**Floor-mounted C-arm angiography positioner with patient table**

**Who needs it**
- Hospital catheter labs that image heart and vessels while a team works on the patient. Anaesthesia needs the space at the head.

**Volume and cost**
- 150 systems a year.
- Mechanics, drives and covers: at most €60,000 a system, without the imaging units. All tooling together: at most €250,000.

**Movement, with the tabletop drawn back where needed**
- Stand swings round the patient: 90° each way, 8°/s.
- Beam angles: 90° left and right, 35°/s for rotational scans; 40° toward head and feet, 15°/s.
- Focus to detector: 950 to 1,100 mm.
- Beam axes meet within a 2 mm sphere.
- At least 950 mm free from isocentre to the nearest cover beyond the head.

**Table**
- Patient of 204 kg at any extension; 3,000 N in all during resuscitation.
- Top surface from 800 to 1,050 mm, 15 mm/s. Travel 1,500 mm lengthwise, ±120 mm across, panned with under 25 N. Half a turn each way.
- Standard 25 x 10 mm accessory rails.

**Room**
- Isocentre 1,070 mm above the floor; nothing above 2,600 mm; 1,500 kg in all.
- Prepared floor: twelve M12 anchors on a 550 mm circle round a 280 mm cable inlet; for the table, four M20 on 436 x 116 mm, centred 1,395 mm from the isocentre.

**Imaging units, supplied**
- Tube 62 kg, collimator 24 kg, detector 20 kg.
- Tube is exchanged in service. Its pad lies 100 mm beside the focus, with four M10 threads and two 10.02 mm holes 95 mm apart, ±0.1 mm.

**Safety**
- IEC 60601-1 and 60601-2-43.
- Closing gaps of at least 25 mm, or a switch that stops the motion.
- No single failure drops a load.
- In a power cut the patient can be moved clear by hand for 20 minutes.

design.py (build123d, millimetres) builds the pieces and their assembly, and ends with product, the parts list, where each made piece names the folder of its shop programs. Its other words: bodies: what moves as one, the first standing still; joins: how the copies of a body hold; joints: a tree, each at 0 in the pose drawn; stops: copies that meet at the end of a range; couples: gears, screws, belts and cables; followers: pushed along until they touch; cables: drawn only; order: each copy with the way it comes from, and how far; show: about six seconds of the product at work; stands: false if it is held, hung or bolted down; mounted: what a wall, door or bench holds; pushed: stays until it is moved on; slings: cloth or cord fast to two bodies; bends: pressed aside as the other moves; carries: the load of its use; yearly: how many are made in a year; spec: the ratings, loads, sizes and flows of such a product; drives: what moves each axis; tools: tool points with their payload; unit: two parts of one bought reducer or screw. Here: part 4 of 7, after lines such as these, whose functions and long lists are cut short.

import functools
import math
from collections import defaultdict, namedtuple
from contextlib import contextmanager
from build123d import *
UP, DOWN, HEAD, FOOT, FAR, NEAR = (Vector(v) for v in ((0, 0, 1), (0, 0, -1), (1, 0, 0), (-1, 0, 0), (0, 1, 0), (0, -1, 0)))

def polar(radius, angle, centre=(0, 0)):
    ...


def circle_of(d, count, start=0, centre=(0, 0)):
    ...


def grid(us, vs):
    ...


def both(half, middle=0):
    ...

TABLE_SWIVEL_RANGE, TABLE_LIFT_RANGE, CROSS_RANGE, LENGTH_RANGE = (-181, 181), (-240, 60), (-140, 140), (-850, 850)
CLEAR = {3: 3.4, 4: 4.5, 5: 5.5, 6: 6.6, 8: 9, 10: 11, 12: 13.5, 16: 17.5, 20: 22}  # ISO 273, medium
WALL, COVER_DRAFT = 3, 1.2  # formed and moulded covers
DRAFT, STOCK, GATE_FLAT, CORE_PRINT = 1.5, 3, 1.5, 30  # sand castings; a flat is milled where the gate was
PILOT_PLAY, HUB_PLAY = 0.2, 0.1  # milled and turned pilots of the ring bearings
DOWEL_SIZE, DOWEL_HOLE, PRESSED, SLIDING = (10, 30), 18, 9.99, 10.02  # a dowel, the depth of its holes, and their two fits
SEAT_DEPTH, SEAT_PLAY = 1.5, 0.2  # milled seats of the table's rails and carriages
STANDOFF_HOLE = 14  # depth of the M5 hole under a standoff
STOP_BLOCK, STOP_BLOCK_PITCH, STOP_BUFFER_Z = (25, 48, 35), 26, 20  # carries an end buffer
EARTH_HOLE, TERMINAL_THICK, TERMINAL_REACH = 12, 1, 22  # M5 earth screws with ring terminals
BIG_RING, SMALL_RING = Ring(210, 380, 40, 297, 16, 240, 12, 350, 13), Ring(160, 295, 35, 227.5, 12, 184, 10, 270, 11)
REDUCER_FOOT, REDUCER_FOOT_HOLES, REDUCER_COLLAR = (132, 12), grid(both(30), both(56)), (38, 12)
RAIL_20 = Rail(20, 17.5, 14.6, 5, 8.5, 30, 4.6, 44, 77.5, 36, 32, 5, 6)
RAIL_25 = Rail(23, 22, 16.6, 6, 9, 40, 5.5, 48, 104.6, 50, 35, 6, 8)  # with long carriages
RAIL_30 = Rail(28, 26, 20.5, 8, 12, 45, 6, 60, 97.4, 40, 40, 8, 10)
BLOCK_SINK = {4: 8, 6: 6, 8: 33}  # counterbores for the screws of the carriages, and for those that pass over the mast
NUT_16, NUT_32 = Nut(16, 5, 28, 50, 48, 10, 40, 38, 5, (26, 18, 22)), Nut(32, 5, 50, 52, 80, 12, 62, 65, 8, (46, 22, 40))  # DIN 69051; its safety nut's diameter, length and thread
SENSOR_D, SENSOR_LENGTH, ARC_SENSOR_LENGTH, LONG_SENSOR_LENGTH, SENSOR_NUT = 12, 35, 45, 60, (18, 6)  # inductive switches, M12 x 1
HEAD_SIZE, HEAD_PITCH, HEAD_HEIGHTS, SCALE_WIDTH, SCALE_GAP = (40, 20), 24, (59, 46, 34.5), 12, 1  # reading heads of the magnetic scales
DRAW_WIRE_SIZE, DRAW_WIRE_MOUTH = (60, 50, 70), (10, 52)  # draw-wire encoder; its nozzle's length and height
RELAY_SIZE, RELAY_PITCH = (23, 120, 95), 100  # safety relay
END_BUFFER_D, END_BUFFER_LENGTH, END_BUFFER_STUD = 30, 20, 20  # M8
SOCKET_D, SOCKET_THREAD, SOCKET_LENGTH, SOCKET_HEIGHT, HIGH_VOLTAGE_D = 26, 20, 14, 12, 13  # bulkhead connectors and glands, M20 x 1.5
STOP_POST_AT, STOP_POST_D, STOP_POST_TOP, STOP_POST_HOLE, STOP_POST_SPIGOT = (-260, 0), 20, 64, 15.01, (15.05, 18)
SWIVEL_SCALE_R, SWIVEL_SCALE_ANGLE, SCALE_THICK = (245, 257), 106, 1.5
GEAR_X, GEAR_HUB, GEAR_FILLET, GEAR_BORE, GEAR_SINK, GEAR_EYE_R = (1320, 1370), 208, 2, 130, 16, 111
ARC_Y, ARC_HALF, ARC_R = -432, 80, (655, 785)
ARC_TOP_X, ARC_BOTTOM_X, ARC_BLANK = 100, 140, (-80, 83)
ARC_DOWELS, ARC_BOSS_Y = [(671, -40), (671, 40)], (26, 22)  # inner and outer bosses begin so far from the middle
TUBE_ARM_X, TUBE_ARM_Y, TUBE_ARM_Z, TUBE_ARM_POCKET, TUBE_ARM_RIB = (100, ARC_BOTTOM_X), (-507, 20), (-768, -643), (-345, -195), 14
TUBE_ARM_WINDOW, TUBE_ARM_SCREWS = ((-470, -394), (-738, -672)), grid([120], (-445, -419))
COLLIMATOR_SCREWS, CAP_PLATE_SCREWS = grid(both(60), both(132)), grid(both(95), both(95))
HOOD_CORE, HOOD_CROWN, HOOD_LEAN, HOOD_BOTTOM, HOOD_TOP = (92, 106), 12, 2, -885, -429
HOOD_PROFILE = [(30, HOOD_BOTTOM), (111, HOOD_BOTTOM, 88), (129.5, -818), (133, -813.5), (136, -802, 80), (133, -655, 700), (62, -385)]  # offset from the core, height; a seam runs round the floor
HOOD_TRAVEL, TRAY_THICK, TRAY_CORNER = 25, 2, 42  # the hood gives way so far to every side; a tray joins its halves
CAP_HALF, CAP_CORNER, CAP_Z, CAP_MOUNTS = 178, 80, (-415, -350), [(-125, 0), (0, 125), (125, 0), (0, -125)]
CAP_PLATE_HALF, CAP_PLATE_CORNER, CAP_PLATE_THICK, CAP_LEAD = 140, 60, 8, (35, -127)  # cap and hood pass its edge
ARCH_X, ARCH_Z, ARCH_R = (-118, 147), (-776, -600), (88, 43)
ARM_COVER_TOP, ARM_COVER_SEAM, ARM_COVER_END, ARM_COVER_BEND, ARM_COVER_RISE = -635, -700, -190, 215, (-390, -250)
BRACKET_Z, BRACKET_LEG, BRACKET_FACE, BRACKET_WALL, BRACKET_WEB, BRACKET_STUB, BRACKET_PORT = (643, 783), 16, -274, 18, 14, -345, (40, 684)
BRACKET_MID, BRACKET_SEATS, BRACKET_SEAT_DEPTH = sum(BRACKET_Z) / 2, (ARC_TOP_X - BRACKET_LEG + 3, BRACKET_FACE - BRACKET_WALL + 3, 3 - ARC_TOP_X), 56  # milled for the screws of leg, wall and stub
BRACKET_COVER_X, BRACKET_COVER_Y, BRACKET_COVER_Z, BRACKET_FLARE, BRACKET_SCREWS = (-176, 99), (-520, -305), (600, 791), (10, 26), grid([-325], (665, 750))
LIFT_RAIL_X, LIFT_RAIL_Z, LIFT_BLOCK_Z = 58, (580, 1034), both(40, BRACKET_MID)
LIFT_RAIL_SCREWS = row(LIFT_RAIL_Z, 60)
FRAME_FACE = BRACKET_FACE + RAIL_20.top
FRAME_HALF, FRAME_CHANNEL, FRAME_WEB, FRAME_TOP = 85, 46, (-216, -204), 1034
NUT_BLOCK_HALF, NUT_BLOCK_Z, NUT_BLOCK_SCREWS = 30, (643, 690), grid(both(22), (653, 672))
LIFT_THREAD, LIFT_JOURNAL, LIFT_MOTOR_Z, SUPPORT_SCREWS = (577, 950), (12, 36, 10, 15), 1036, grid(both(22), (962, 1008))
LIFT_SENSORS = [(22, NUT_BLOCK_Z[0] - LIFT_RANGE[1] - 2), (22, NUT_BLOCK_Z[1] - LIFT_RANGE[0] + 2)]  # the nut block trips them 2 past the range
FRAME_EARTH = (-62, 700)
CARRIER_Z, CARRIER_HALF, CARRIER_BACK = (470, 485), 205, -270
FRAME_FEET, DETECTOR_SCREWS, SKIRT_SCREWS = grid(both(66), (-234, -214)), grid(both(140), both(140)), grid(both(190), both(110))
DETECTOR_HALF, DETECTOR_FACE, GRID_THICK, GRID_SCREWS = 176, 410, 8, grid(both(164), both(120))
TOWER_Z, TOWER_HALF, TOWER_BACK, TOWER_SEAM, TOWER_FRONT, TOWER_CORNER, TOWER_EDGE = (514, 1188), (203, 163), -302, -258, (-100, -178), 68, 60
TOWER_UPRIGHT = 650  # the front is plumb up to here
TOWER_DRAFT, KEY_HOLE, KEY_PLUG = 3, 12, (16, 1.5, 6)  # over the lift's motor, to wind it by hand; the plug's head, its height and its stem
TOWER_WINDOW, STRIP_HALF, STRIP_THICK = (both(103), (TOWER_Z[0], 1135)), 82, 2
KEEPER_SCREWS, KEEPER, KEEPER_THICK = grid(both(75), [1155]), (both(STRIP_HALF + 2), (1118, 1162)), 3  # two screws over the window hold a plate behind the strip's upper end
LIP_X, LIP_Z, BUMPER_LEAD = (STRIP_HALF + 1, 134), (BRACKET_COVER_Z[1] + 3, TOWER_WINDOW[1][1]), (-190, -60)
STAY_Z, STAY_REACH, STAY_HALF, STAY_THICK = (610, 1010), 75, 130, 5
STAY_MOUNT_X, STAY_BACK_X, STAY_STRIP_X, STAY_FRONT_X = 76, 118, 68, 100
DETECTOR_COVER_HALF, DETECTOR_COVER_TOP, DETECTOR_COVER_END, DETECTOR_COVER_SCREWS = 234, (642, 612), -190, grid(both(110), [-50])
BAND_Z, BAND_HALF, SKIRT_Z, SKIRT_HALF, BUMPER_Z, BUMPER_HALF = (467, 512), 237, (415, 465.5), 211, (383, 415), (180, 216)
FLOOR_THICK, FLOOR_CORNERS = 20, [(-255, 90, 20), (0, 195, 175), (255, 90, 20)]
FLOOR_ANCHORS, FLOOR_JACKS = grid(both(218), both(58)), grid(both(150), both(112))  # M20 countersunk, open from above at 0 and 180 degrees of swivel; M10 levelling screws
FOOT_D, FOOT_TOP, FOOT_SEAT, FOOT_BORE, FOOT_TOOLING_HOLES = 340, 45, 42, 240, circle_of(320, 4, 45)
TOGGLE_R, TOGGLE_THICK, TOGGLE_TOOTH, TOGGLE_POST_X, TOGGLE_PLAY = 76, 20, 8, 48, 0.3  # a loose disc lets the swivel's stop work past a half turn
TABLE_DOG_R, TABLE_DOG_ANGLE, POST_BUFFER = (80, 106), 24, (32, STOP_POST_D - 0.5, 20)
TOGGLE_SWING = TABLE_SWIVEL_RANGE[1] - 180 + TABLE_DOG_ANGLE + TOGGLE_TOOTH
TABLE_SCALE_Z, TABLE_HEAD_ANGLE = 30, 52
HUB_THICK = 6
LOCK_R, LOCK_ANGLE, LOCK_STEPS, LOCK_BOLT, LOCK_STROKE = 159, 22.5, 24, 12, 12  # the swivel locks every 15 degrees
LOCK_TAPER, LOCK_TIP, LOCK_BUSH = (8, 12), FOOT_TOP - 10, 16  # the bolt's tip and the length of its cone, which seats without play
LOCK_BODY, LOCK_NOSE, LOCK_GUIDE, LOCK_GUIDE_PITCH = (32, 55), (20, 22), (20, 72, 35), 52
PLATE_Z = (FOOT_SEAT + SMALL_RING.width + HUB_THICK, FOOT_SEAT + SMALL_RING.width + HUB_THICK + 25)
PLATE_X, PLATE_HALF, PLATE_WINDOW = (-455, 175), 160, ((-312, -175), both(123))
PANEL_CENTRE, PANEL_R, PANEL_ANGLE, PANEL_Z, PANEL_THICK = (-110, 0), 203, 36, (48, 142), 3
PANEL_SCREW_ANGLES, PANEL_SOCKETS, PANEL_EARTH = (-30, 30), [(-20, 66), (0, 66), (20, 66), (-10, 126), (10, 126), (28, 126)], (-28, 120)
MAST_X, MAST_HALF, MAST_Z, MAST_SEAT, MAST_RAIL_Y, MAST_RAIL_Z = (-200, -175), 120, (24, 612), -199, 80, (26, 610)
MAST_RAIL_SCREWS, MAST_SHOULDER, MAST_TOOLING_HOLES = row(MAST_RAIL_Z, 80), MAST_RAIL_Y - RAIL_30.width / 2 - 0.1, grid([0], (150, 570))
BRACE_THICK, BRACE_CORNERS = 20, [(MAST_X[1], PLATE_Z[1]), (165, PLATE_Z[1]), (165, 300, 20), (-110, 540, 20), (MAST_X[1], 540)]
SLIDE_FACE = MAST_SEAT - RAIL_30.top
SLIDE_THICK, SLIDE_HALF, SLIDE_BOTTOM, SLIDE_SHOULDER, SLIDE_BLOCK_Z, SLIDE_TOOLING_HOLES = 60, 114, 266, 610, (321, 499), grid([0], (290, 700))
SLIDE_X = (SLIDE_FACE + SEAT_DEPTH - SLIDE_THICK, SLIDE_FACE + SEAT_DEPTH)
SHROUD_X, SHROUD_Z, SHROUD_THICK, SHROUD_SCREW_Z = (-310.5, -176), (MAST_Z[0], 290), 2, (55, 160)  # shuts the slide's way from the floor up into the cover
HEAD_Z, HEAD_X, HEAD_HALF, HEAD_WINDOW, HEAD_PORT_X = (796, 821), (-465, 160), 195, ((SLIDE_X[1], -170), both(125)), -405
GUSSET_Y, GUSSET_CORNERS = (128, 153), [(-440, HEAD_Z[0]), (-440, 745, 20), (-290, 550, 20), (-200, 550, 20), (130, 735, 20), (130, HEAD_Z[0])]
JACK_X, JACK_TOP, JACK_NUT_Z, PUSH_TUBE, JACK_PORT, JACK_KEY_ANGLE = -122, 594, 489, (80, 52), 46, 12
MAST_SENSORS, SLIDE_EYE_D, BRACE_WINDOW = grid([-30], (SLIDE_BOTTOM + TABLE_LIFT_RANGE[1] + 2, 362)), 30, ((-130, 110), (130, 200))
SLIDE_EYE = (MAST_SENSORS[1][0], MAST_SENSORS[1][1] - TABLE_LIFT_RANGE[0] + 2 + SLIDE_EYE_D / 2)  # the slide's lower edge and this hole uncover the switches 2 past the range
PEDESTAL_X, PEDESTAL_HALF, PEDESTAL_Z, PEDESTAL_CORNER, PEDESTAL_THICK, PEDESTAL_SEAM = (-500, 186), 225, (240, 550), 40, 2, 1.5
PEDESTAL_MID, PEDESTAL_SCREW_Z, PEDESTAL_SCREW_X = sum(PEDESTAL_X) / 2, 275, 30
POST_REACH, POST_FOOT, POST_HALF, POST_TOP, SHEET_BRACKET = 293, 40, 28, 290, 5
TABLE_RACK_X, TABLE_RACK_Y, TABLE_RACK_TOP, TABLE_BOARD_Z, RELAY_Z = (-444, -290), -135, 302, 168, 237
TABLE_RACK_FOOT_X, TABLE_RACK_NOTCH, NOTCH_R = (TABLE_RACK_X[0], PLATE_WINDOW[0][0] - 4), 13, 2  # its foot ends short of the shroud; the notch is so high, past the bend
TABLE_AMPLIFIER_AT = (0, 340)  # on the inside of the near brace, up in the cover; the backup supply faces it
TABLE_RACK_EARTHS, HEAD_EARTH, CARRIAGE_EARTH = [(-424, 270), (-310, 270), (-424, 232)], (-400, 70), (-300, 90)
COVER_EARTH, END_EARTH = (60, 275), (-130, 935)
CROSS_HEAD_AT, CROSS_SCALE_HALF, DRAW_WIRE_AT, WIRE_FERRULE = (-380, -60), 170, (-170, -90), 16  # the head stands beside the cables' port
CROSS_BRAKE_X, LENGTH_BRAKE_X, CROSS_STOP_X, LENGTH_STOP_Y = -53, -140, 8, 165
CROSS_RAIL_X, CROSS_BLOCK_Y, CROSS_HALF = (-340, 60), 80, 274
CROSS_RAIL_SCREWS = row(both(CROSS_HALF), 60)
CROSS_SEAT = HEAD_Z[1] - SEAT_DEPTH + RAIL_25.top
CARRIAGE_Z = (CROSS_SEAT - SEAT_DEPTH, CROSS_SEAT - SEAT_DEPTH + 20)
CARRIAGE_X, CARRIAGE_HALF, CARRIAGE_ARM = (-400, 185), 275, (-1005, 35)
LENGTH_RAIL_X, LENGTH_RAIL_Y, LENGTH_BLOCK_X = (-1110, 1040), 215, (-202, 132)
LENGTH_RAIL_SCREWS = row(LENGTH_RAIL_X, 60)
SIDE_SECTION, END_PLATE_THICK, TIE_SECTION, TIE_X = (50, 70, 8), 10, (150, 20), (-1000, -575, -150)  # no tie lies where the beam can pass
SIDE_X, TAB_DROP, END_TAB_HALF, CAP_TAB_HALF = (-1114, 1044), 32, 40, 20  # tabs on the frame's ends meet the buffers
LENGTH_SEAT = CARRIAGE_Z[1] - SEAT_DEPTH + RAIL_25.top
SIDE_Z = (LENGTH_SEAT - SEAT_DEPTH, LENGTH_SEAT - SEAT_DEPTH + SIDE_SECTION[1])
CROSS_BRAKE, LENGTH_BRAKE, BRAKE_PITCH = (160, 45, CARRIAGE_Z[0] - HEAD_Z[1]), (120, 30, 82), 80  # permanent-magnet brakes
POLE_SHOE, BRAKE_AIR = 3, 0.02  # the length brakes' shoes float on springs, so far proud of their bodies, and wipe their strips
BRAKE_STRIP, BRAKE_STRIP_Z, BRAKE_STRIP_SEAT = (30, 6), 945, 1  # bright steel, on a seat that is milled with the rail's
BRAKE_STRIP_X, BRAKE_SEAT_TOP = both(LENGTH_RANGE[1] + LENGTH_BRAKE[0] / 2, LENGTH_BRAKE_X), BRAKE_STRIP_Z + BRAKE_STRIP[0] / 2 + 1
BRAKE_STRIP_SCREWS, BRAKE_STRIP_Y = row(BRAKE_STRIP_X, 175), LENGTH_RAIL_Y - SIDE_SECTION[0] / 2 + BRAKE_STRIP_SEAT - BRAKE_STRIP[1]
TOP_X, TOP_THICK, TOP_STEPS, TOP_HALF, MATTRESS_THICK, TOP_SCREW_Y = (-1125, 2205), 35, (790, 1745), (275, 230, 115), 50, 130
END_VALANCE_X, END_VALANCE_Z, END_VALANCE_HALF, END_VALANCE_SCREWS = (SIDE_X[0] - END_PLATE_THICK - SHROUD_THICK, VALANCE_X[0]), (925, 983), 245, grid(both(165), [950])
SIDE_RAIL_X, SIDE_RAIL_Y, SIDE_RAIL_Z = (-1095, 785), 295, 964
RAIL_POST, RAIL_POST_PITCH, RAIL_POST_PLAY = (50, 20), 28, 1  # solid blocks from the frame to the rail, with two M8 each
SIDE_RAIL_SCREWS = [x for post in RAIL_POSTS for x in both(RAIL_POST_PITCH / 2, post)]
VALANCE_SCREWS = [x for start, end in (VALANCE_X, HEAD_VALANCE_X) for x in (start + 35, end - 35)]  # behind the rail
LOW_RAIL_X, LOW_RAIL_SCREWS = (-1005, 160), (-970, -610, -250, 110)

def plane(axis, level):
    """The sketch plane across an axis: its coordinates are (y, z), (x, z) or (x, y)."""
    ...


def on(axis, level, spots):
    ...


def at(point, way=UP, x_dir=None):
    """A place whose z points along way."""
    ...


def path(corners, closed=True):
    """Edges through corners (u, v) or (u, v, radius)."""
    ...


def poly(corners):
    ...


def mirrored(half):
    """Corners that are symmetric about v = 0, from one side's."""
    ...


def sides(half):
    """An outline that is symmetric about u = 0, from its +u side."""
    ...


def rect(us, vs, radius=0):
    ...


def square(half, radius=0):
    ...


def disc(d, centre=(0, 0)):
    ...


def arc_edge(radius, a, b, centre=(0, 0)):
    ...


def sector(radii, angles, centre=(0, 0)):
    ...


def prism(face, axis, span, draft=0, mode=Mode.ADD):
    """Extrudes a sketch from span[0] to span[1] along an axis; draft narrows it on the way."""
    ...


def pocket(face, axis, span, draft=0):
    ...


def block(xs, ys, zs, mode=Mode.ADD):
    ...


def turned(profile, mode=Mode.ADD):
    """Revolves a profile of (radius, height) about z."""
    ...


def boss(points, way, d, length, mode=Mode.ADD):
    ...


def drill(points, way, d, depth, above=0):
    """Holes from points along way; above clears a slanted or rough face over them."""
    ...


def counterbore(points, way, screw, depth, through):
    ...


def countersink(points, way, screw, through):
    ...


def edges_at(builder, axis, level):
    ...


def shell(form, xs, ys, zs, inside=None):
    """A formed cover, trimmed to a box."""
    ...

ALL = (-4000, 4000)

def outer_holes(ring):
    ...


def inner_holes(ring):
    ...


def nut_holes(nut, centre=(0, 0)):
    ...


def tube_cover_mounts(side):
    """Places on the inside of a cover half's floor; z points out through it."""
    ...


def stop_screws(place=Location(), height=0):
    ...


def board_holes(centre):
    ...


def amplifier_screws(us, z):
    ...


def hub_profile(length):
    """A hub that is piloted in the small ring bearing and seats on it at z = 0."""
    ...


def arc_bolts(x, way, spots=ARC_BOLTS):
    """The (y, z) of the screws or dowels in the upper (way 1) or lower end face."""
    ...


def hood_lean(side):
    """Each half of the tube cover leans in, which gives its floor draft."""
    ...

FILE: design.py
def crowned(offset, z):
    """The tube cover's section: a rectangular core with crowned sides, grown by offset."""
    a, b = HOOD_CORE
    corners, edges = [Vector(a, -b, z), Vector(a, b, z), Vector(-a, b, z), Vector(-a, -b, z)], []
    leans = [2 * math.degrees(math.atan(HOOD_CROWN / half)) for half in (b, a, b, a)]
    out = lambda angle, length=offset: Vector(*polar(length, angle))
    for k, (p, q) in enumerate(zip(corners, corners[1:] + corners[:1])):
        first, last, following = 90 * k - leans[k], 90 * k + leans[k], 90 * (k + 1) - leans[(k + 1) % 4]
        edges.append(Edge.make_three_point_arc(p + out(first), (p + q) / 2 + out(90 * k, offset + HOOD_CROWN), q + out(last)))
        edges.append(Edge.make_three_point_arc(q + out(last), q + out((last + following) / 2), q + out(following)))
    return Wire(edges)


@functools.cache
def hood_form(grown):
    """The near half's skin, grown along its normals: the profile is led round the floor's edge."""
    rim = crowned(HOOD_PROFILE[0][0], 0)
    points = [Vector(*c[:2]) for c in HOOD_PROFILE]
    normals = [(b - a).normalized().rotate(Axis.Z, -90) for a, b in zip(points, points[1:])]
    moves = [normals[0], *((m + n) / (1 + m.dot(n)) for m, n in zip(normals, normals[1:])), normals[-1]]
    corners = [((p + m * grown).X - points[0].X, (p + m * grown).Y, *(r + grown for r in c[2:])) for p, m, c in zip(points, moves, HOOD_PROFILE)]
    bottom, top = corners[0][1], corners[-1][1]
    faces = [Face(crowned(points[0].X, bottom)), Face(crowned(points[0].X + corners[-1][0], top))]
    for edge in rim.edges():
        start, end = edge @ 0 - edge.arc_center, edge @ 1 - edge.arc_center
        side = Plane(edge @ 0, start, start.cross(UP))
        faces += [Face.revolve(side * e, start.get_signed_angle(end, UP), Axis(edge.arc_center, UP)) for e in path(corners, False)]
    return hood_lean(-1) * Solid(Shell(faces)).fix()


def arch(grown, x0=ARCH_X[0], top=ARCH_Z[1], radii=ARCH_R):
    x0, x1, z0, z1 = x0 - grown, ARCH_X[1] + grown, ARCH_Z[0] - grown, top + grown
    low, high = (abs(z - ARM_COVER_SEAM) * math.tan(math.radians(COVER_DRAFT)) for z in (z0, z1))
    return poly([(x0 + low, z0, radii[0] / 4 + 8 + grown), (x1 - low, z0, 11 + grown), (x1, ARM_COVER_SEAM), (x1 - high, z1, radii[1] + grown), (x0 + high, z1, radii[0] + grown), (x0, ARM_COVER_SEAM)])


def tube_cover_half():
    with BuildPart() as cover:
        shell(lambda: hood_form(0), ALL, (ALL[0], -0.4), (ALL[0], HOOD_TOP), hood_form(-WALL))
        for mount in tube_cover_mounts(-1):
            drill([mount.position], mount.z_axis.direction, CLEAR[6], WALL + 1, 1)
    return cover.part


def make_near_tube_cover():
    half = tube_cover_half()
    with BuildPart() as cover:
        add(half)
        pocket(arch(HOOD_TRAVEL), "y", (ALL[0], -100))
    return cover.part


def make_far_tube_cover():
    half = tube_cover_half()
    with BuildPart() as cover:
        add(half.mirror(Plane.XZ))
    return cover.part


def tray_outline():
    return rect(both(HOOD_CORE[0] + TRAY_CORNER), both(HOOD_CORE[1] + TRAY_CORNER), TRAY_CORNER)


def tray_leg(side):
    return hood_lean(side) * Pos(0, 0, HOOD_BOTTOM + WALL)


def make_hood_tray():
    """Lies in the floors of both halves of the hood and makes one shell of them, which all eight switches carry."""
    with BuildPart() as tray:
        for side in (-1, 1):
            leg = (tray_outline() & rect(ALL, sorted((0, side * ALL[1])))).face()
            extrude(tray_leg(side) * leg, TRAY_THICK, tray_leg(side).z_axis.direction)
            for mount in tube_cover_mounts(side):
                drill([mount.position], -mount.z_axis.direction, CLEAR[6], TRAY_THICK)
    return tray.part


@functools.cache
def arm_skin(grown):
    """The tube arm's skin: it turns from the arc's end toward the tube, and swells to the arch."""
    tip, sections = ARC_Y - ARC_HALF - 2, []
    start = ARM_COVER_BEND * math.cos(math.radians(15))
    turn = [(tip + start - (ARM_COVER_BEND + grown) * math.cos(t), ARCH_X[0] + ARM_COVER_BEND - (ARM_COVER_BEND + grown) * math.sin(t) + grown) for t in (math.radians(a) for a in (15, 24, 33, 42, 51, 60, 70, 80, 90))]
    for y, x0 in turn + [(turn[-1][0] + (ARM_COVER_END - grown - turn[-1][0]) * k / 3, ARCH_X[0]) for k in (1, 2, 3)]:
        f = min(max((y - ARM_COVER_RISE[0]) / (ARM_COVER_RISE[1] - ARM_COVER_RISE[0]), 0), 1)
        f = f * f * (3 - 2 * f)
        sections.append(plane("y", y) * arch(grown, x0, ARM_COVER_TOP + f * (ARCH_Z[1] - ARM_COVER_TOP), (22 + f * (ARCH_R[0] - 22), 8 + f * (ARCH_R[1] - 8))).outer_wire())
    end = [(tip + 0.3 - grown + abs(v) * math.tan(math.radians(COVER_DRAFT)), ARM_COVER_SEAM + v) for v in (-150, 0, 150)]
    with BuildPart() as skin:
        add(Solid.make_loft(sections))
        pocket(poly([*end, (tip - 20, end[2][1]), (tip - 20, end[0][1])]), "x", ALL)
    return skin.part


def arm_cover_parts(way):
    """Of the upper (1) or lower (-1) half: its side of the seam, the way in for the arc, its screw bosses and their holes."""
    seam, seat, skin = ARM_COVER_SEAM + 0.4 * way, TUBE_ARM_Z[way > 0], ARM_COVER_TOP if way > 0 else ARCH_Z[0]
    with BuildPart() as side:
        block(ALL, ALL, (seam, seam + 300 * way))
    with BuildPart() as notch:
        prism(rect((ARC_BOTTOM_X - 0.5, 300), (-600, ARC_Y + ARC_HALF + 8)), "z", (seam, seam + 200 * way), -COVER_DRAFT)
    with BuildPart() as bosses:
        for spot in TUBE_ARM_SCREWS:
            prism(disc(9, spot), "z", (seat, skin - way), -3)
    with BuildPart() as holes:
        boss(on("z", seat, TUBE_ARM_SCREWS), UP * way, CLEAR[4], abs(skin - seat) + 1)
    return side.part, notch.part, bosses.part, holes.part


def arm_cover(way):
    (side, notch, bosses, holes), outside, inside, hood = arm_cover_parts(way), arm_skin(0), arm_skin(-WALL), hood_form(1)
    with BuildPart() as cover:
        add(outside)
        for cut in (inside, hood, notch):
            add(cut, mode=Mode.SUBTRACT)
        add(side, mode=Mode.INTERSECT)
        add(bosses)
        add(holes, mode=Mode.SUBTRACT)
    return cover.part


def make_upper_arm_cover():
    return arm_cover(1)


def make_lower_arm_cover():
    return arm_cover(-1)


def make_cap_plate():
    with BuildPart() as plate:
        prism(square(CAP_PLATE_HALF, CAP_PLATE_CORNER) - square(75, 10), "z", (0, CAP_PLATE_THICK))
        for spots, d in ((CAP_PLATE_SCREWS, CLEAR[5]), (CAP_MOUNTS, 6), ([CAP_LEAD], 9)):
            drill(on("z", 0, spots), UP, d, CAP_PLATE_THICK)
    return plate.part


@functools.cache
def cap_form():
    with BuildPart() as form:
        prism(square(CAP_HALF + 3, CAP_CORNER + 3), "z", (CAP_Z[0] - 15, CAP_Z[1]), 12)
        fillet(edges_at(form, "z", CAP_Z[1]), 26)
    return form.part


def make_tube_cap():
    with BuildPart() as cap:
        shell(cap_form, ALL, ALL, (CAP_Z[0], 0))
        drill(on("z", CAP_Z[1], CAP_MOUNTS), DOWN, CLEAR[6], WALL)
    return cap.part


def lift_block_screws():
    return [(x + u, z + v) for x in both(LIFT_RAIL_X) for z in LIFT_BLOCK_Z for u, v in grid(both(RAIL_20.apart / 2), both(RAIL_20.along / 2))]


@functools.cache
def lift_bracket_casting():
    outer, inner, end, back, face = ARC_TOP_X, ARC_TOP_X - BRACKET_LEG, TUBE_ARM_Y[0], BRACKET_FACE - BRACKET_WALL, BRACKET_FACE + STOCK + 1
    walls = poly([(outer + STOCK + 1, end), (outer + STOCK + 1, face), (-outer, face), (-outer, BRACKET_STUB), (-inner, BRACKET_STUB), (-inner, back, 3), (inner, back, 3), (inner, end)])
    web = poly([(inner + 6, end + 4), (inner + 6, TOWER_BACK - 12), (-inner - 6, TOWER_BACK - 12), (-inner - 6, BRACKET_STUB + 4), (30, end + 4, 40)])
    with BuildPart() as bracket:
        for z, way in zip(BRACKET_Z, (-1, 1)):
            prism(walls, "z", (BRACKET_MID, z), 1)
            prism(web, "z", (BRACKET_MID, BRACKET_MID + way * BRACKET_WEB / 2), 5)
    return bracket.part


def bracket_hollow():
    inner, back, _ = BRACKET_SEATS
    return rect(both(inner), (TUBE_ARM_Y[0] - 20, back), 6.5)


def make_lift_bracket():
    inner, back, stub = BRACKET_SEATS
    with BuildPart() as bracket:
        add(lift_bracket_casting())
        block((ARC_TOP_X, ALL[1]), ALL, ALL, Mode.SUBTRACT)
        block(ALL, (BRACKET_FACE, 0), ALL, Mode.SUBTRACT)
        for z, way in zip(BRACKET_Z, (1, -1)):
            pocket(bracket_hollow(), "z", (z, z + way * BRACKET_SEAT_DEPTH))
            block((ALL[0], stub), ALL, (z, z + way * BRACKET_SEAT_DEPTH), Mode.SUBTRACT)
        drill(on("x", inner, arc_bolts(ARC_TOP_X, 1)), HEAD, CLEAR[12], BRACKET_LEG)
        drill(on("x", inner, arc_bolts(ARC_TOP_X, 1, ARC_DOWELS)), HEAD, SLIDING, BRACKET_LEG)
        drill(on("x", ARC_TOP_X, [(ARC_Y, BRACKET_PORT[1])]), FOOT, BRACKET_PORT[0], BRACKET_LEG + 1)
        for spots, d in ((lift_block_screws(), 5), (NUT_BLOCK_SCREWS, 6)):
            drill(on("y", back, spots), FAR, CLEAR[d], BRACKET_WALL)
        drill(on("x", stub, BRACKET_SCREWS), HEAD, 5, BRACKET_LEG)
    return bracket.part


def bracket_floor(x):
    """The underside of the bracket's cover, which rises with its draft."""
    return BRACKET_COVER_Z[0] + (BRACKET_COVER_X[1] - x) * math.tan(math.radians(COVER_DRAFT))


@functools.cache
def bracket_cover_form():
    (x0, x1), (y0, y1), (z0, z1), (flare, height) = BRACKET_COVER_X, BRACKET_COVER_Y, BRACKET_COVER_Z, BRACKET_FLARE
    section = lambda d: poly([(y1 + 40 - d, z0 + d), (y0 + d - (flare + 3) * (1 - d / (height + 8)), z0 + d, 7), (y0 + d, z0 + height + 8, 20), (y0 + d, z1 - d, 10), (y1 + 40 - d, z1 - d)])
    with BuildPart() as form:
        loft([plane("x", x) * section(bracket_floor(x) - z0) for x in (x1 + 20, x0 - flare - 10)], ruled=True)
        prism(poly([(x1 + 20, z0 - 10), (x0 - 1.8 * flare, z0 - 10), (x0, z0 + height + 16, 30), (x0, z1 + 10), (x1 + 20, z1 + 10)]), "y", ALL, mode=Mode.INTERSECT)
        front = [e for f in form.faces() if f.normal_at().X < -0.8 for e in f.edges()]
        fillet([e for e in front if sum(e.is_same(other) for other in front) == 1 and e.center().Y < y1 + 20], 5)
    return form.part


def make_bracket_cover():
    """Open toward the lift and the arc."""
    with BuildPart() as cover:
        shell(bracket_cover_form, (ALL[0], BRACKET_COVER_X[1]), (ALL[0], BRACKET_COVER_Y[1]), ALL)
        drill(on("x", BRACKET_COVER_X[0], BRACKET_SCREWS), HEAD, CLEAR[5], WALL)
    return cover.part


# ==== Detector lift


def make_nut_block():
    with BuildPart() as nut_block:
        block(both(NUT_BLOCK_HALF), (BRACKET_FACE, FRAME_WEB[0] - 4), NUT_BLOCK_Z)
        drill([(0, FRAME_FACE, NUT_BLOCK_Z[0])], UP, NUT_16.body + 0.02, NUT_BLOCK_Z[1] - NUT_BLOCK_Z[0])
        drill(on("z", NUT_BLOCK_Z[1], nut_holes(NUT_16, (0, FRAME_FACE))), DOWN, 5, 14)
        drill(on("y", BRACKET_FACE, NUT_BLOCK_SCREWS), FAR, 6, 18)
    return nut_block.part


def lift_rail_screws():
    return grid(both(LIFT_RAIL_X), LIFT_RAIL_SCREWS)


def make_lift_frame():
    zs, front = (CARRIER_Z[1], FRAME_TOP), FRAME_WEB[1]
    with BuildPart() as frame:
        block(both(FRAME_HALF), (FRAME_FACE, front), zs)
        block(both(FRAME_CHANNEL), (FRAME_FACE, FRAME_WEB[0]), zs, Mode.SUBTRACT)
        drill(on("y", FRAME_FACE, lift_rail_screws() + grid(both(STAY_STRIP_X), [STAY_Z[0] - STAY_REACH])), FAR, 5, 16)
        drill(on("y", front, grid(both(STAY_MOUNT_X), STAY_Z)), NEAR, 6, 16)
        drill(on("y", front, SUPPORT_SCREWS), NEAR, CLEAR[6], front - FRAME_WEB[0])
        drill(on("y", front, LIFT_SENSORS), NEAR, SENSOR_D, front - FRAME_WEB[0])
        drill(on("y", front, [FRAME_EARTH]), NEAR, 5, EARTH_HOLE)
        drill(on("z", zs[0], FRAME_FEET), UP, 8, 25)
    return frame.part


def make_detector_carrier():
    thick = CARRIER_Z[1] - CARRIER_Z[0]
    with BuildPart() as carrier:
        prism(poly(mirrored([(CARRIER_BACK, 110, 20), (-150, CARRIER_HALF, 60), (CARRIER_HALF, CARRIER_HALF, 50)])).rotate(Axis.Z, 90) - rect(both(80), (-25, 100), 15), "z", CARRIER_Z)
        counterbore(on("z", CARRIER_Z[0], FRAME_FEET), UP, 8, 8.5, thick)
        drill(on("z", CARRIER_Z[0], [*DETECTOR_SCREWS, BUMPER_LEAD]), UP, CLEAR[8], thick)
        drill(on("z", CARRIER_Z[0], SKIRT_SCREWS + DETECTOR_COVER_SCREWS), UP, 5, thick)
    return carrier.part


def make_tower_stay():
    """Carries the lift's covers; it is screwed to the frame at z = 0."""
    with BuildPart() as stay:
        prism(rect(both(STAY_HALF), (-15, STAY_REACH + 12), 8) - rect(both(40), (-30, 40), 8), "y", (0, STAY_THICK))
        drill(on("y", 0, grid(both(STAY_MOUNT_X), [0])), FAR, CLEAR[6], STAY_THICK)
        drill(on("y", 0, grid((*both(STAY_BACK_X), *both(STAY_STRIP_X)), [STAY_REACH]) + grid(both(STAY_FRONT_X), (0, STAY_REACH))), FAR, 5, STAY_THICK)
    return stay.part


def tower_outline(grown):
    """The lift's covers as seen along y, at their seam."""
    low, high, top, bottom = TOWER_HALF[0] + grown, TOWER_HALF[1] + grown, TOWER_Z[1] + grown, TOWER_Z[0] - 110 - grown
    side = [(low, bottom), (low, TOWER_UPRIGHT + 50, 1000 + grown), (high, top, TOWER_CORNER + grown)]
    return poly([*side, *[(-c[0], *c[1:]) for c in side[::-1]]])


def tower_form(end, draft, edge, profile=None):
    start = TOWER_SEAM - math.copysign(14, end - TOWER_SEAM)
    with BuildPart() as form:
        prism(tower_outline(14 * math.tan(math.radians(draft))), "y", (start, end), draft)
        if profile:
            prism(poly(profile), "x", ALL, mode=Mode.INTERSECT)
        crown = [e for f in form.faces() if f.normal_at().Y * (end - TOWER_SEAM) > 0.9 * abs(end - TOWER_SEAM) for e in f.edges()]
        fillet([e for e in crown if sum(e.is_same(other) for other in crown) == 1 and e.center().Z > TOWER_Z[0] - 70], edge)
    return form.part


@functools.cache
def tower_front_form():
    return tower_form(TOWER_FRONT[0] + 10, TOWER_DRAFT, TOWER_EDGE - 2, [(TOWER_BACK, 0), (TOWER_FRONT[0], 0), (TOWER_FRONT[0], TOWER_UPRIGHT + 100, 1000), (TOWER_FRONT[1] - 6, TOWER_Z[1] + 30), (TOWER_BACK, TOWER_Z[1] + 30)])


@functools.cache
def tower_back_form():
    lean = math.tan(math.radians(20))
    with BuildPart() as form:
        loft([plane("y", y) * tower_outline((y - TOWER_SEAM) * lean) for y in (TOWER_SEAM + 14, TOWER_BACK)], ruled=True)
        fillet(edges_at(form, "y", TOWER_BACK).filter_by(lambda e: e.center().Z > TOWER_Z[0] - 70), 12)
    return form.part


def stay_rows():
    return STAY_Z[0] - STAY_REACH, STAY_Z[1] + STAY_REACH


def tower_front_screws():
    return grid(both(STAY_FRONT_X), (STAY_Z[0], STAY_Z[0] - STAY_REACH))


KEY_PORT = Pos(0, TOWER_SEAM, TOWER_Z[1]) * Rot(-TOWER_DRAFT, 0, 0) * Pos(0, FRAME_FACE - TOWER_SEAM)  # z points out of the cover's top


def make_lift_front_cover():
    with BuildPart() as cover:
        shell(tower_front_form, ALL, (TOWER_SEAM + 0.4, 0), (TOWER_Z[0], ALL[1]))
        drill(on("y", TOWER_FRONT[0], tower_front_screws()), NEAR, CLEAR[5], WALL)
        drill([KEY_PORT.position], -KEY_PORT.z_axis.direction, KEY_HOLE, WALL + 1, 1)
    return cover.part


def tower_window():
    return rect(TOWER_WINDOW[0], (TOWER_Z[0] - 30, TOWER_WINDOW[1][1]), 12)


def make_lift_back_cover():
    with BuildPart() as cover:
        shell(tower_back_form, ALL, (ALL[0], TOWER_SEAM - 0.4), (TOWER_Z[0], ALL[1]))
        pocket(tower_window(), "y", (TOWER_BACK, TOWER_BACK + WALL))
        drill(on("y", TOWER_BACK, grid(both(STAY_BACK_X), stay_rows()) + KEEPER_SCREWS), FAR, CLEAR[5], WALL)
    return cover.part


def make_strip_keeper():
    with BuildPart() as keeper:
        prism(rect(*KEEPER, 4), "y", (0, KEEPER_THICK))
        drill(on("y", 0, KEEPER_SCREWS), FAR, 5, KEEPER_THICK)
    return keeper.part


def make_lift_strip():
    with BuildPart() as strip:
        prism(rect(both(STRIP_HALF), (TOWER_Z[0], TOWER_WINDOW[1][1] - 3), 4), "y", (0, -STRIP_THICK))
        drill(on("y", 0, grid(both(STAY_STRIP_X), stay_rows())), NEAR, CLEAR[5], STRIP_THICK)
    return strip.part


@functools.cache
def detector_cover_form():
    half, (high, low), bottom = DETECTOR_COVER_HALF + 1, DETECTOR_COVER_TOP, TOWER_Z[0] - 20
    with BuildPart() as form:
        prism(sides([(half - 54, -290), (half, -110, 120), (half, half, 75)]), "z", (bottom, high + 10), 3)
        prism(poly([(-400, bottom), (300, bottom), (300, low - 10), (80, high, 900), (-400, high)]), "x", ALL, mode=Mode.INTERSECT)
        top = [e for f in form.faces() if f.normal_at().Z > 0.9 for e in f.edges()]
        fillet([e for e in top if sum(e.is_same(other) for other in top) == 1 and e.center().Y > -275], 48)
    return form.part


def tower_notch():
    return sides([(TOWER_HALF[0] + 1.5, TOWER_SEAM), (TOWER_HALF[0] - 6.8, TOWER_FRONT[0] + 1.5, TOWER_EDGE - 0.5)])


def make_detector_cover():
    with BuildPart() as cover:
        shell(detector_cover_form, ALL, (DETECTOR_COVER_END, ALL[1]), (TOWER_Z[0], ALL[1]))
        pocket(tower_notch(), "z", (TOWER_Z[0], TOWER_UPRIGHT))
        drill(on("z", DETECTOR_COVER_TOP[0], DETECTOR_COVER_SCREWS), DOWN, CLEAR[5], WALL)
    return cover.part


@functools.cache
def band_form():
    with BuildPart() as form:
        prism(sides([(TOWER_HALF[0] - 12, TOWER_BACK + 1, 25), (BAND_HALF + 1, -195, 100), (BAND_HALF + 1, BAND_HALF + 1, 76)]), "z", (BAND_Z[1] + 15, BAND_Z[0]), 4)
        fillet(edges_at(form, "z", BAND_Z[0]), 10)
    return form.part


@functools.cache
def skirt_form():
    with BuildPart() as form:
        prism(square(SKIRT_HALF + 1.3, 38), "z", (SKIRT_Z[1] + 15, SKIRT_Z[0]), 5)
        fillet(edges_at(form, "z", SKIRT_Z[0]), 8)
    return form.part


def detector_window():
    return square(DETECTOR_HALF + 2, 17)

def tray(form, zs):
    with BuildPart() as cover:
        shell(form, ALL, ALL, (0, zs[1]))
        pocket(detector_window(), "z", (zs[0], zs[0] + WALL))
        drill(on("z", zs[0], SKIRT_SCREWS), UP, CLEAR[5], WALL)
        drill(on("z", zs[0], [BUMPER_LEAD]), UP, 9, WALL)
    return cover.part


def make_detector_band():
    return tray(band_form, BAND_Z)


def make_detector_skirt():
    return tray(skirt_form, SKIRT_Z)


# ==== Table


def toggle_posts():
    return [(0, 0), (TOGGLE_POST_X, 0)]


def make_floor_plate():
    with BuildPart() as plate:
        prism(poly(mirrored(FLOOR_CORNERS)), "z", (0, FLOOR_THICK))
        countersink(on("z", FLOOR_THICK, FLOOR_ANCHORS), DOWN, 20, FLOOR_THICK)
        for spots, d in ((FLOOR_JACKS, 10), (toggle_posts(), STOP_POST_HOLE)):
            drill(on("z", 0, spots), UP, d, FLOOR_THICK)
    return plate.part


def lock_holes():
    return circle_of(2 * LOCK_R, LOCK_STEPS, LOCK_ANGLE)


def make_table_foot():
    with BuildPart() as foot:
        prism(disc(FOOT_D) - disc(FOOT_BORE), "z", (FLOOR_THICK, FOOT_TOP))
        pocket(disc(SMALL_RING.outer + PILOT_PLAY), "z", (FOOT_TOP, FOOT_SEAT))
        for spots, d in ((outer_holes(SMALL_RING), 10), (FOOT_TOOLING_HOLES, CLEAR[6]), (lock_holes(), LOCK_BUSH - 0.02)):
            drill(on("z", FLOOR_THICK, spots), UP, d, FOOT_TOP - FLOOR_THICK)
    return foot.part


def make_swivel_toggle():
    """Turns on one post; the dog drags it by its tooth until an end of its slot meets the other post's buffer."""
    swing = TOGGLE_SWING - math.degrees(TOGGLE_PLAY / TOGGLE_POST_X)
    with BuildPart() as toggle:
        with BuildSketch():
            Circle(TOGGLE_R)
            add(sector((TOGGLE_R - 5, TABLE_DOG_R[1]), both(TOGGLE_TOOTH, 180)))
            Circle(STOP_POST_D / 2 + TOGGLE_PLAY / 2, mode=Mode.SUBTRACT)
            SlotArc(arc_edge(TOGGLE_POST_X, -swing, swing), POST_BUFFER[0] + 2 * TOGGLE_PLAY, mode=Mode.SUBTRACT)
        extrude(amount=TOGGLE_THICK)
    return toggle.part


def table_dog_screws():
    return [spot for spot in inner_holes(SMALL_RING) if abs(math.degrees(math.atan2(spot[1], spot[0]))) < TABLE_DOG_ANGLE]


def make_table_dog():
    """Hangs under the bearing's inner ring at z = 0."""
    with BuildPart() as dog:
        prism(sector((TABLE_DOG_R[0] - 2, TABLE_DOG_R[1]), both(TABLE_DOG_ANGLE)), "z", (-TOGGLE_THICK, 0))
        countersink(on("z", -TOGGLE_THICK, table_dog_screws()), UP, 10, TOGGLE_THICK)
    return dog.part


def make_swivel_hub():
    with BuildPart() as hub:
        turned(hub_profile(HUB_THICK))
        drill(on("z", 0, inner_holes(SMALL_RING)), UP, CLEAR[10], HUB_THICK)
    return hub.part


LOCK = Rot(0, 0, LOCK_ANGLE) * Pos(LOCK_R, 0)


def guide_screws(z, place=LOCK):
    return [(place * Pos(0, y, z)).position for y in both(LOCK_GUIDE_PITCH / 2)]


def make_bolt_guide():
    """Hangs under the pedestal plate, and holds the lock's bolt just over the foot."""
    width, length, height = LOCK_GUIDE
    with BuildPart() as guide:
        Box(width, length, height, align=(Align.CENTER, Align.CENTER, Align.MAX))
        drill([(0, 0, 0)], DOWN, LOCK_BOLT + 0.03, height)
        drill(guide_screws(0, Location()), DOWN, 8, 20)
    return guide.part


def on_panel(angle, z, radius=PANEL_R):
    """A point of the connector panel and the way in."""
    return Vector(*polar(radius, angle - 90, PANEL_CENTRE), z), Vector(*polar(-1, angle - 90))


def brake_screws(x, y, along_y):
    return [(x, y + v) if along_y else (x + v, y) for v in both(BRAKE_PITCH / 2)]


def jack_foot_screws():
    return [(JACK_X + x, y) for x, y in REDUCER_FOOT_HOLES]


def post_screws():
    return grid(both(POST_REACH - POST_FOOT + 15, PEDESTAL_MID), both(15))


def table_rack_screws():
    return grid((TABLE_RACK_FOOT_X[0] + 15, TABLE_RACK_FOOT_X[1] - 15), [TABLE_RACK_Y + 25])


TABLE_HEAD = Rot(0, 0, TABLE_HEAD_ANGLE) * at((FOOT_D / 2 + SCALE_THICK + SCALE_GAP + HEAD_SIZE[1] / 2, 0, PLATE_Z[0]), DOWN, FAR)


def head_screws(place, grip):
    """Of a reading head at place, behind a plate that is grip thick."""
    return [(place * Pos(x, 0, -grip)).position for x in both(HEAD_PITCH / 2)]


def make_pedestal_plate():
    thick = PLATE_Z[1] - PLATE_Z[0]
    with BuildPart() as plate:
        prism(rect(PLATE_X, both(PLATE_HALF), 20) + (disc(2 * PANEL_R, PANEL_CENTRE) & rect(ALL, (ALL[0], 0))), "z", PLATE_Z)
        pocket(rect(*PLATE_WINDOW, 3), "z", PLATE_Z)
        pocket(disc(GEAR_BORE), "z", PLATE_Z)
        counterbore(on("z", PLATE_Z[1], inner_holes(SMALL_RING)), DOWN, 10, 11, thick)
        counterbore(guide_screws(PLATE_Z[1]), DOWN, 8, 9, thick)
        drill([(LOCK * Pos(0, 0, PLATE_Z[1])).position], DOWN, LOCK_NOSE[0], thick)
        drill(on("z", PLATE_Z[1], jack_foot_screws()), DOWN, 8, thick)
        drill(head_screws(TABLE_HEAD, thick), DOWN, CLEAR[4], thick)
        drill(on("z", PLATE_Z[1], post_screws() + table_rack_screws()), DOWN, 6, 16)
        for a in PANEL_SCREW_ANGLES:
            point, way = on_panel(a, sum(PLATE_Z) / 2)
            drill([point], way, 5, STANDOFF_HOLE, 1)
    return plate.part


def make_connector_panel():
    with BuildPart() as panel:
        prism(sector((PANEL_R, PANEL_R + PANEL_THICK), both(PANEL_ANGLE, -90), PANEL_CENTRE), "z", PANEL_Z)
        for spots, d in ((PANEL_SOCKETS, SOCKET_THREAD + 0.5), (grid(PANEL_SCREW_ANGLES, [sum(PLATE_Z) / 2]), CLEAR[5])):
            for a, z in spots:
                point, way = on_panel(a, z, PANEL_R + PANEL_THICK)
                drill([point], way, d, PANEL_THICK + 1)
    return panel.part


def mast_rail_screws():
    return grid(both(MAST_RAIL_Y), MAST_RAIL_SCREWS)


def shroud_screws():
    """The uppermost are the standoffs of the pedestal's cover."""
    return grid([PEDESTAL_MID - PEDESTAL_SCREW_X], (*SHROUD_SCREW_Z, PEDESTAL_SCREW_Z))


def table_amplifier_screws():
    return amplifier_screws([TABLE_AMPLIFIER_AT[0]], TABLE_AMPLIFIER_AT[1])


def make_mast():
    thick = MAST_X[1] - MAST_SEAT
    with BuildPart() as mast:
        prism(rect(both(MAST_HALF), MAST_Z, 5), "x", MAST_X)
        for side in (-1, 1):
            block((MAST_X[0], MAST_SEAT), (side * MAST_SHOULDER, side * MAST_HALF), MAST_Z, Mode.SUBTRACT)
        drill(on("x", MAST_SEAT, mast_rail_screws()), HEAD, 8, thick)
        for spots, d in ((MAST_SENSORS, SENSOR_D), (MAST_TOOLING_HOLES, CLEAR[6])):
            drill(on("x", MAST_X[0], spots), HEAD, d, MAST_X[1] - MAST_X[0])
        for way in (FAR, NEAR):
            drill(on("y", way.Y * MAST_HALF, shroud_screws()), -way, 5, STANDOFF_HOLE)
    return mast.part


def sheet_channel(xs, half):
    """The section of a bent channel from its back to its tips; half is inside its legs."""
    (back, tips), t = xs, SHROUD_THICK
    side = [(back, half + t, 2 * t), (tips, half + t), (tips, half), (back + t, half, t)]
    return poly(mirrored(side))


def make_slide_shroud():
    """Its legs lie on the mast's edges."""
    with BuildPart() as shroud:
        prism(sheet_channel(SHROUD_X, MAST_HALF), "z", SHROUD_Z)
        drill(on("y", -MAST_HALF - SHROUD_THICK, shroud_screws()), FAR, CLEAR[5], 2 * (MAST_HALF + SHROUD_THICK))
    return shroud.part


def make_mast_brace():
    with BuildPart() as brace:
        prism(poly(BRACE_CORNERS) - rect(*BRACE_WINDOW, 25), "y", both(BRACE_THICK / 2))
        drill([(PEDESTAL_MID + PEDESTAL_SCREW_X, -BRACE_THICK / 2, PEDESTAL_SCREW_Z)], FAR, 5, BRACE_THICK)
        drill(on("y", -BRACE_THICK / 2, table_amplifier_screws()), FAR, CLEAR[4], BRACE_THICK)
    return brace.part


def block_screws(rail, centres):
    """For blocks that run along the sketch's second direction, or whose holes lie on a square."""
    return [(u + a, v + b) for u, v in centres for a, b in grid(both(rail.apart / 2), both(rail.along / 2))]


def block_seat(rail, across, along):
    """The milled seat of carriages that run along the sketch's second direction, from just before the first to just past the last."""
    return rect(both(rail.block_width / 2 + SEAT_PLAY / 2, across), (min(along) - rail.block_length / 2 - 12, max(along) + rail.block_length / 2 + 12), 11)


def make_lift_slide():
    back, face = SLIDE_X
    with BuildPart() as slide:
        prism(sides([(SLIDE_HALF, SLIDE_BOTTOM, 5), (SLIDE_HALF, SLIDE_SHOULDER - 20), (GUSSET_Y[0], SLIDE_SHOULDER), (GUSSET_Y[0], HEAD_Z[0])]), "x", SLIDE_X)
        for y in both(MAST_RAIL_Y):
            pocket(block_seat(RAIL_30, y, (SLIDE_BOTTOM, SLIDE_BLOCK_Z[1])), "x", (face, SLIDE_FACE))
        counterbore(on("x", back, block_screws(RAIL_30, grid(both(MAST_RAIL_Y), SLIDE_BLOCK_Z))), HEAD, 8, BLOCK_SINK[8], SLIDE_THICK)
        for spots, d in (([SLIDE_EYE], SLIDE_EYE_D), (SLIDE_TOOLING_HOLES, CLEAR[6])):
            drill(on("x", face, spots), FOOT, d, SLIDE_THICK)
    return slide.part


def make_lift_gusset():
    with BuildPart() as gusset:
        prism(poly(GUSSET_CORNERS), "y", both((GUSSET_Y[1] - GUSSET_Y[0]) / 2))
    return gusset.part


CROSS_ANVIL, CROSS_HEAD = (at((*spot, HEAD_Z[1]), UP, FAR) for spot in ((CROSS_STOP_X, 0), CROSS_HEAD_AT))


def cross_block_screws():
    return block_screws(RAIL_25, grid(CROSS_RAIL_X, both(CROSS_BLOCK_Y)))


def make_head_plate():
    thick = HEAD_Z[1] - HEAD_Z[0]
    with BuildPart() as plate:
        prism(rect(HEAD_X, both(HEAD_HALF), 30) - rect(*HEAD_WINDOW, 3), "z", HEAD_Z)
        for spots, d in (([(JACK_X, 0)], JACK_PORT), ([(HEAD_PORT_X, 0)], 50), (nut_holes(NUT_32, (JACK_X, 0)), CLEAR[8]), (brake_screws(CROSS_BRAKE_X, 0, True), CLEAR[6]), ([HEAD_EARTH], 5)):
            drill(on("z", HEAD_Z[0], spots), UP, d, thick)
        for x in CROSS_RAIL_X:
            pocket(block_seat(RAIL_25, x, both(CROSS_BLOCK_Y)), "z", (HEAD_Z[1], HEAD_Z[1] - SEAT_DEPTH))
        drill(head_screws(CROSS_HEAD, thick), UP, CLEAR[4], thick)
        counterbore(on("z", HEAD_Z[0], cross_block_screws()), UP, 6, BLOCK_SINK[6], thick)
        drill(stop_screws(CROSS_ANVIL), DOWN, 8, thick)
    return plate.part


def make_push_tube():
    length = HEAD_Z[0] - JACK_NUT_Z
    with BuildPart() as tube:
        prism(disc(PUSH_TUBE[0]) - disc(PUSH_TUBE[1]), "z", (0, length))
        for z, way in ((0, UP), (length, DOWN)):
            drill(on("z", z, nut_holes(NUT_32)), way, 8, 24)
    return tube.part


def angle_section(foot, height):
    """A bracket of sheet with its heel at the origin."""
    t = SHEET_BRACKET
    return poly([(0, 0, 2 * t), (foot, 0), (foot, t), (t, t, t), (t, height), (0, height)])


def make_cover_post():
    with BuildPart() as post:
        prism(angle_section(POST_FOOT, POST_TOP - PLATE_Z[1]), "y", both(POST_HALF))
        drill(on("z", 0, grid([POST_FOOT - 15], both(15))), UP, CLEAR[6], SHEET_BRACKET)
        drill([(0, 0, PEDESTAL_SCREW_Z - PLATE_Z[1])], HEAD, 5, SHEET_BRACKET)
    return post.part


def relay_screws():
    return grid([sum(TABLE_RACK_X) / 2], both(RELAY_PITCH / 2, RELAY_Z))


def make_table_rack():
    middle = sum(TABLE_RACK_X) / 2
    with BuildPart() as rack:
        prism(Pos(TABLE_RACK_Y, PLATE_Z[1]) * angle_section(POST_FOOT, TABLE_RACK_TOP - PLATE_Z[1]), "x", TABLE_RACK_X)
        pocket(rect((TABLE_RACK_FOOT_X[1], ALL[1]), (0, PLATE_Z[1] + TABLE_RACK_NOTCH), NOTCH_R), "y", ALL)
        drill(on("z", PLATE_Z[1], table_rack_screws()), UP, CLEAR[6], SHEET_BRACKET)
        drill(on("y", TABLE_RACK_Y, board_holes((middle, TABLE_BOARD_Z))), FAR, 3, SHEET_BRACKET)
        drill(on("y", TABLE_RACK_Y, TABLE_RACK_EARTHS), FAR, 5, SHEET_BRACKET)
        drill(on("y", TABLE_RACK_Y, relay_screws()), FAR, CLEAR[4], SHEET_BRACKET)
    return rack.part


def make_pedestal_cover():
    """One half, about the pedestal's middle."""
    end, t = PEDESTAL_X[1] - PEDESTAL_MID, PEDESTAL_THICK
    with BuildPart() as cover:
        prism(rect(both(end), both(PEDESTAL_HALF), PEDESTAL_CORNER) - rect(both(end - t), both(PEDESTAL_HALF - t), PEDESTAL_CORNER - t), "z", PEDESTAL_Z)
        block((ALL[0], PEDESTAL_SEAM / 2), ALL, ALL, Mode.SUBTRACT)
        drill([(PEDESTAL_SCREW_X, -PEDESTAL_HALF, PEDESTAL_SCREW_Z)], FAR, CLEAR[5], 2 * PEDESTAL_HALF)
        drill([(end, 0, PEDESTAL_SCREW_Z)], FOOT, CLEAR[5], t)
    return cover.part


def cross_rail_screws():
    return grid(CROSS_RAIL_X, CROSS_RAIL_SCREWS)


def length_brake_y():
    return BRAKE_STRIP_Y - BRAKE_AIR - POLE_SHOE - LENGTH_BRAKE[1] / 2


def length_block_screws():
    return [(x, y) for y, x in block_screws(RAIL_25, grid(both(LENGTH_RAIL_Y), LENGTH_BLOCK_X))]


def cross_stops():
    return [at((CROSS_STOP_X, side * (STOP_BLOCK[0] + END_BUFFER_LENGTH + CROSS_RANGE[1]), CARRIAGE_Z[0]), DOWN, NEAR * side) for side in (-1, 1)]


def length_stops():
    reach = END_BUFFER_LENGTH + STOP_BLOCK[0] / 2
    return [at((SIDE_X[0] + LENGTH_RANGE[1] + reach, 0, CARRIAGE_Z[1]), UP, FOOT), *(Pos(SIDE_X[1] + LENGTH_RANGE[0] - reach, y, CARRIAGE_Z[1]) for y in both(LENGTH_STOP_Y))]


def rail_seat(across, along):
    """The milled slot of a rail that runs along the sketch's second direction."""
    return rect(both((RAIL_25.width + SEAT_PLAY) / 2, across), (along[0] - 15, along[1] + 15))


def length_block_seats():
    return [Rot(0, 0, -90) * block_seat(RAIL_25, y, [x]) for x, y in grid(LENGTH_BLOCK_X, both(LENGTH_RAIL_Y))]


DRAW_WIRE = Pos(*DRAW_WIRE_AT, CARRIAGE_Z[1])
WIRE_END = (DRAW_WIRE_AT[1], CARRIAGE_Z[1] + DRAW_WIRE_MOUTH[1])


def carriage_outline():
    (back, front), (tip, arm) = CARRIAGE_X, CARRIAGE_ARM
    return poly(mirrored([(back, CARRIAGE_HALF - arm, 25), (tip, CARRIAGE_HALF - arm, 8), (tip, CARRIAGE_HALF, 8), (front, CARRIAGE_HALF, 15)]))


def make_cross_carriage():
    thick = CARRIAGE_Z[1] - CARRIAGE_Z[0]
    with BuildPart() as carriage:
        prism(carriage_outline(), "z", CARRIAGE_Z)
        for x in CROSS_RAIL_X:
            pocket(rail_seat(x, both(CARRIAGE_HALF)), "z", (CARRIAGE_Z[0], CROSS_SEAT))
        for seat in length_block_seats():
            pocket(seat, "z", (CARRIAGE_Z[1], CARRIAGE_Z[1] - SEAT_DEPTH))
        drill(on("z", CARRIAGE_Z[0], cross_rail_screws()), UP, 6, thick)
        drill(on("z", CARRIAGE_Z[0], [CARRIAGE_EARTH]), UP, 5, thick)
        counterbore(head_screws(DRAW_WIRE, thick), UP, 4, BLOCK_SINK[4], thick)
        counterbore(on("z", CARRIAGE_Z[0], length_block_screws()), UP, 6, BLOCK_SINK[6], thick)
        for place in cross_stops() + length_stops():
            drill(stop_screws(place), -place.z_axis.direction, 8, thick)
        for way in (FAR, NEAR):
            counterbore(on("z", CARRIAGE_Z[0], brake_screws(LENGTH_BRAKE_X, way.Y * length_brake_y(), False)), UP, 6, BLOCK_SINK[6], thick)
            drill(on("y", way.Y * CARRIAGE_HALF, grid(LOW_RAIL_SCREWS, [sum(CARRIAGE_Z) / 2])), -way, 6, 25)
    return carriage.part


def make_frame_side():
    """The near one: the side rail is on its -y side, the brake's strip on its +y side."""
    width, height, wall = SIDE_SECTION
    with BuildPart() as side:
        prism(rect(both(width / 2), SIDE_Z, 1.5 * wall) - rect(both(width / 2 - wall), (SIDE_Z[0] + wall, SIDE_Z[1] - wall), wall / 2), "x", SIDE_X)
        pocket(Rot(0, 0, -90) * rail_seat(0, SIDE_X), "z", (SIDE_Z[0], LENGTH_SEAT))
        block(ALL, (width / 2 - BRAKE_STRIP_SEAT, width), (SIDE_Z[0], BRAKE_SEAT_TOP), Mode.SUBTRACT)
        drill(on("z", SIDE_Z[0], grid(LENGTH_RAIL_SCREWS, [0])), UP, 6, wall)
        drill(on("y", width / 2, grid(BRAKE_STRIP_SCREWS, [BRAKE_STRIP_Z])), NEAR, 5, wall)
        for xs, d in ((SIDE_RAIL_SCREWS, 8), (VALANCE_SCREWS, 5)):
            drill(on("y", -width / 2, grid(xs, [SIDE_RAIL_Z])), FAR, d, wall)
    return side.part


def make_far_frame_side():
    near = make_frame_side()
    with BuildPart() as side:
        add(near.mirror(Plane.XZ))
    return side.part


def make_brake_strip():
    """Its face lies on y = 0, its back toward -y."""
    height, thick = BRAKE_STRIP
    with BuildPart() as strip:
        block(BRAKE_STRIP_X, (-thick, 0), both(height / 2))
        countersink(on("y", 0, grid(BRAKE_STRIP_SCREWS, [0])), NEAR, 5, thick)
    return strip.part


def end_plate(outline, tubes, taps=()):
    with BuildPart() as plate:
        prism(outline, "x", both(END_PLATE_THICK / 2))
        drill(on("x", -END_PLATE_THICK / 2, grid(tubes, [sum(SIDE_Z) / 2])), HEAD, 11, END_PLATE_THICK)  # vents
        for spot in on("x", -END_PLATE_THICK / 2, taps):
            drill([spot], HEAD, 5, END_PLATE_THICK)
    return plate.part


def make_frame_end():
    half, (low, high) = LENGTH_RAIL_Y + SIDE_SECTION[0] / 2, SIDE_Z
    return end_plate(sides([(END_TAB_HALF, low - TAB_DROP, 5), (END_TAB_HALF, low, 5), (half, low, 5), (half, high, 5)]), both(LENGTH_RAIL_Y), [END_EARTH, WIRE_END, *END_VALANCE_SCREWS])


def make_frame_cap():
    half, (inner, outer), (low, high) = LENGTH_RAIL_Y + SIDE_SECTION[0] / 2, both(CAP_TAB_HALF, LENGTH_STOP_Y), SIDE_Z
    return end_plate(poly([(inner, low - TAB_DROP, 5), (outer, low - TAB_DROP, 5), (outer, low, 5), (half, low, 5), (half, high, 5), (inner, high, 5)]), [LENGTH_RAIL_Y])


def make_frame_tie():
    width, thick = TIE_SECTION
    with BuildPart() as tie:
        Box(width, 2 * LENGTH_RAIL_Y - SIDE_SECTION[0], thick, align=(Align.CENTER, Align.CENTER, Align.MAX))
        drill(on("z", 0, grid([0], both(TOP_SCREW_Y))), DOWN, CLEAR[10], thick)
    return tie.part


def make_rail_post():
    """Stands on the frame's side at z = 0."""
    length = SIDE_RAIL_Y - LENGTH_RAIL_Y - SIDE_SECTION[0] / 2
    with BuildPart() as post:
        Box(*RAIL_POST, length, align=(Align.CENTER, Align.CENTER, Align.MIN))
        drill(on("z", length, grid(both(RAIL_POST_PITCH / 2), [0])), DOWN, CLEAR[8], length)
    return post.part


def post_window(x):
    width, height = (size / 2 + RAIL_POST_PLAY for size in RAIL_POST)
    return rect(both(width + 3, x), both(height, SIDE_RAIL_Z), 4)
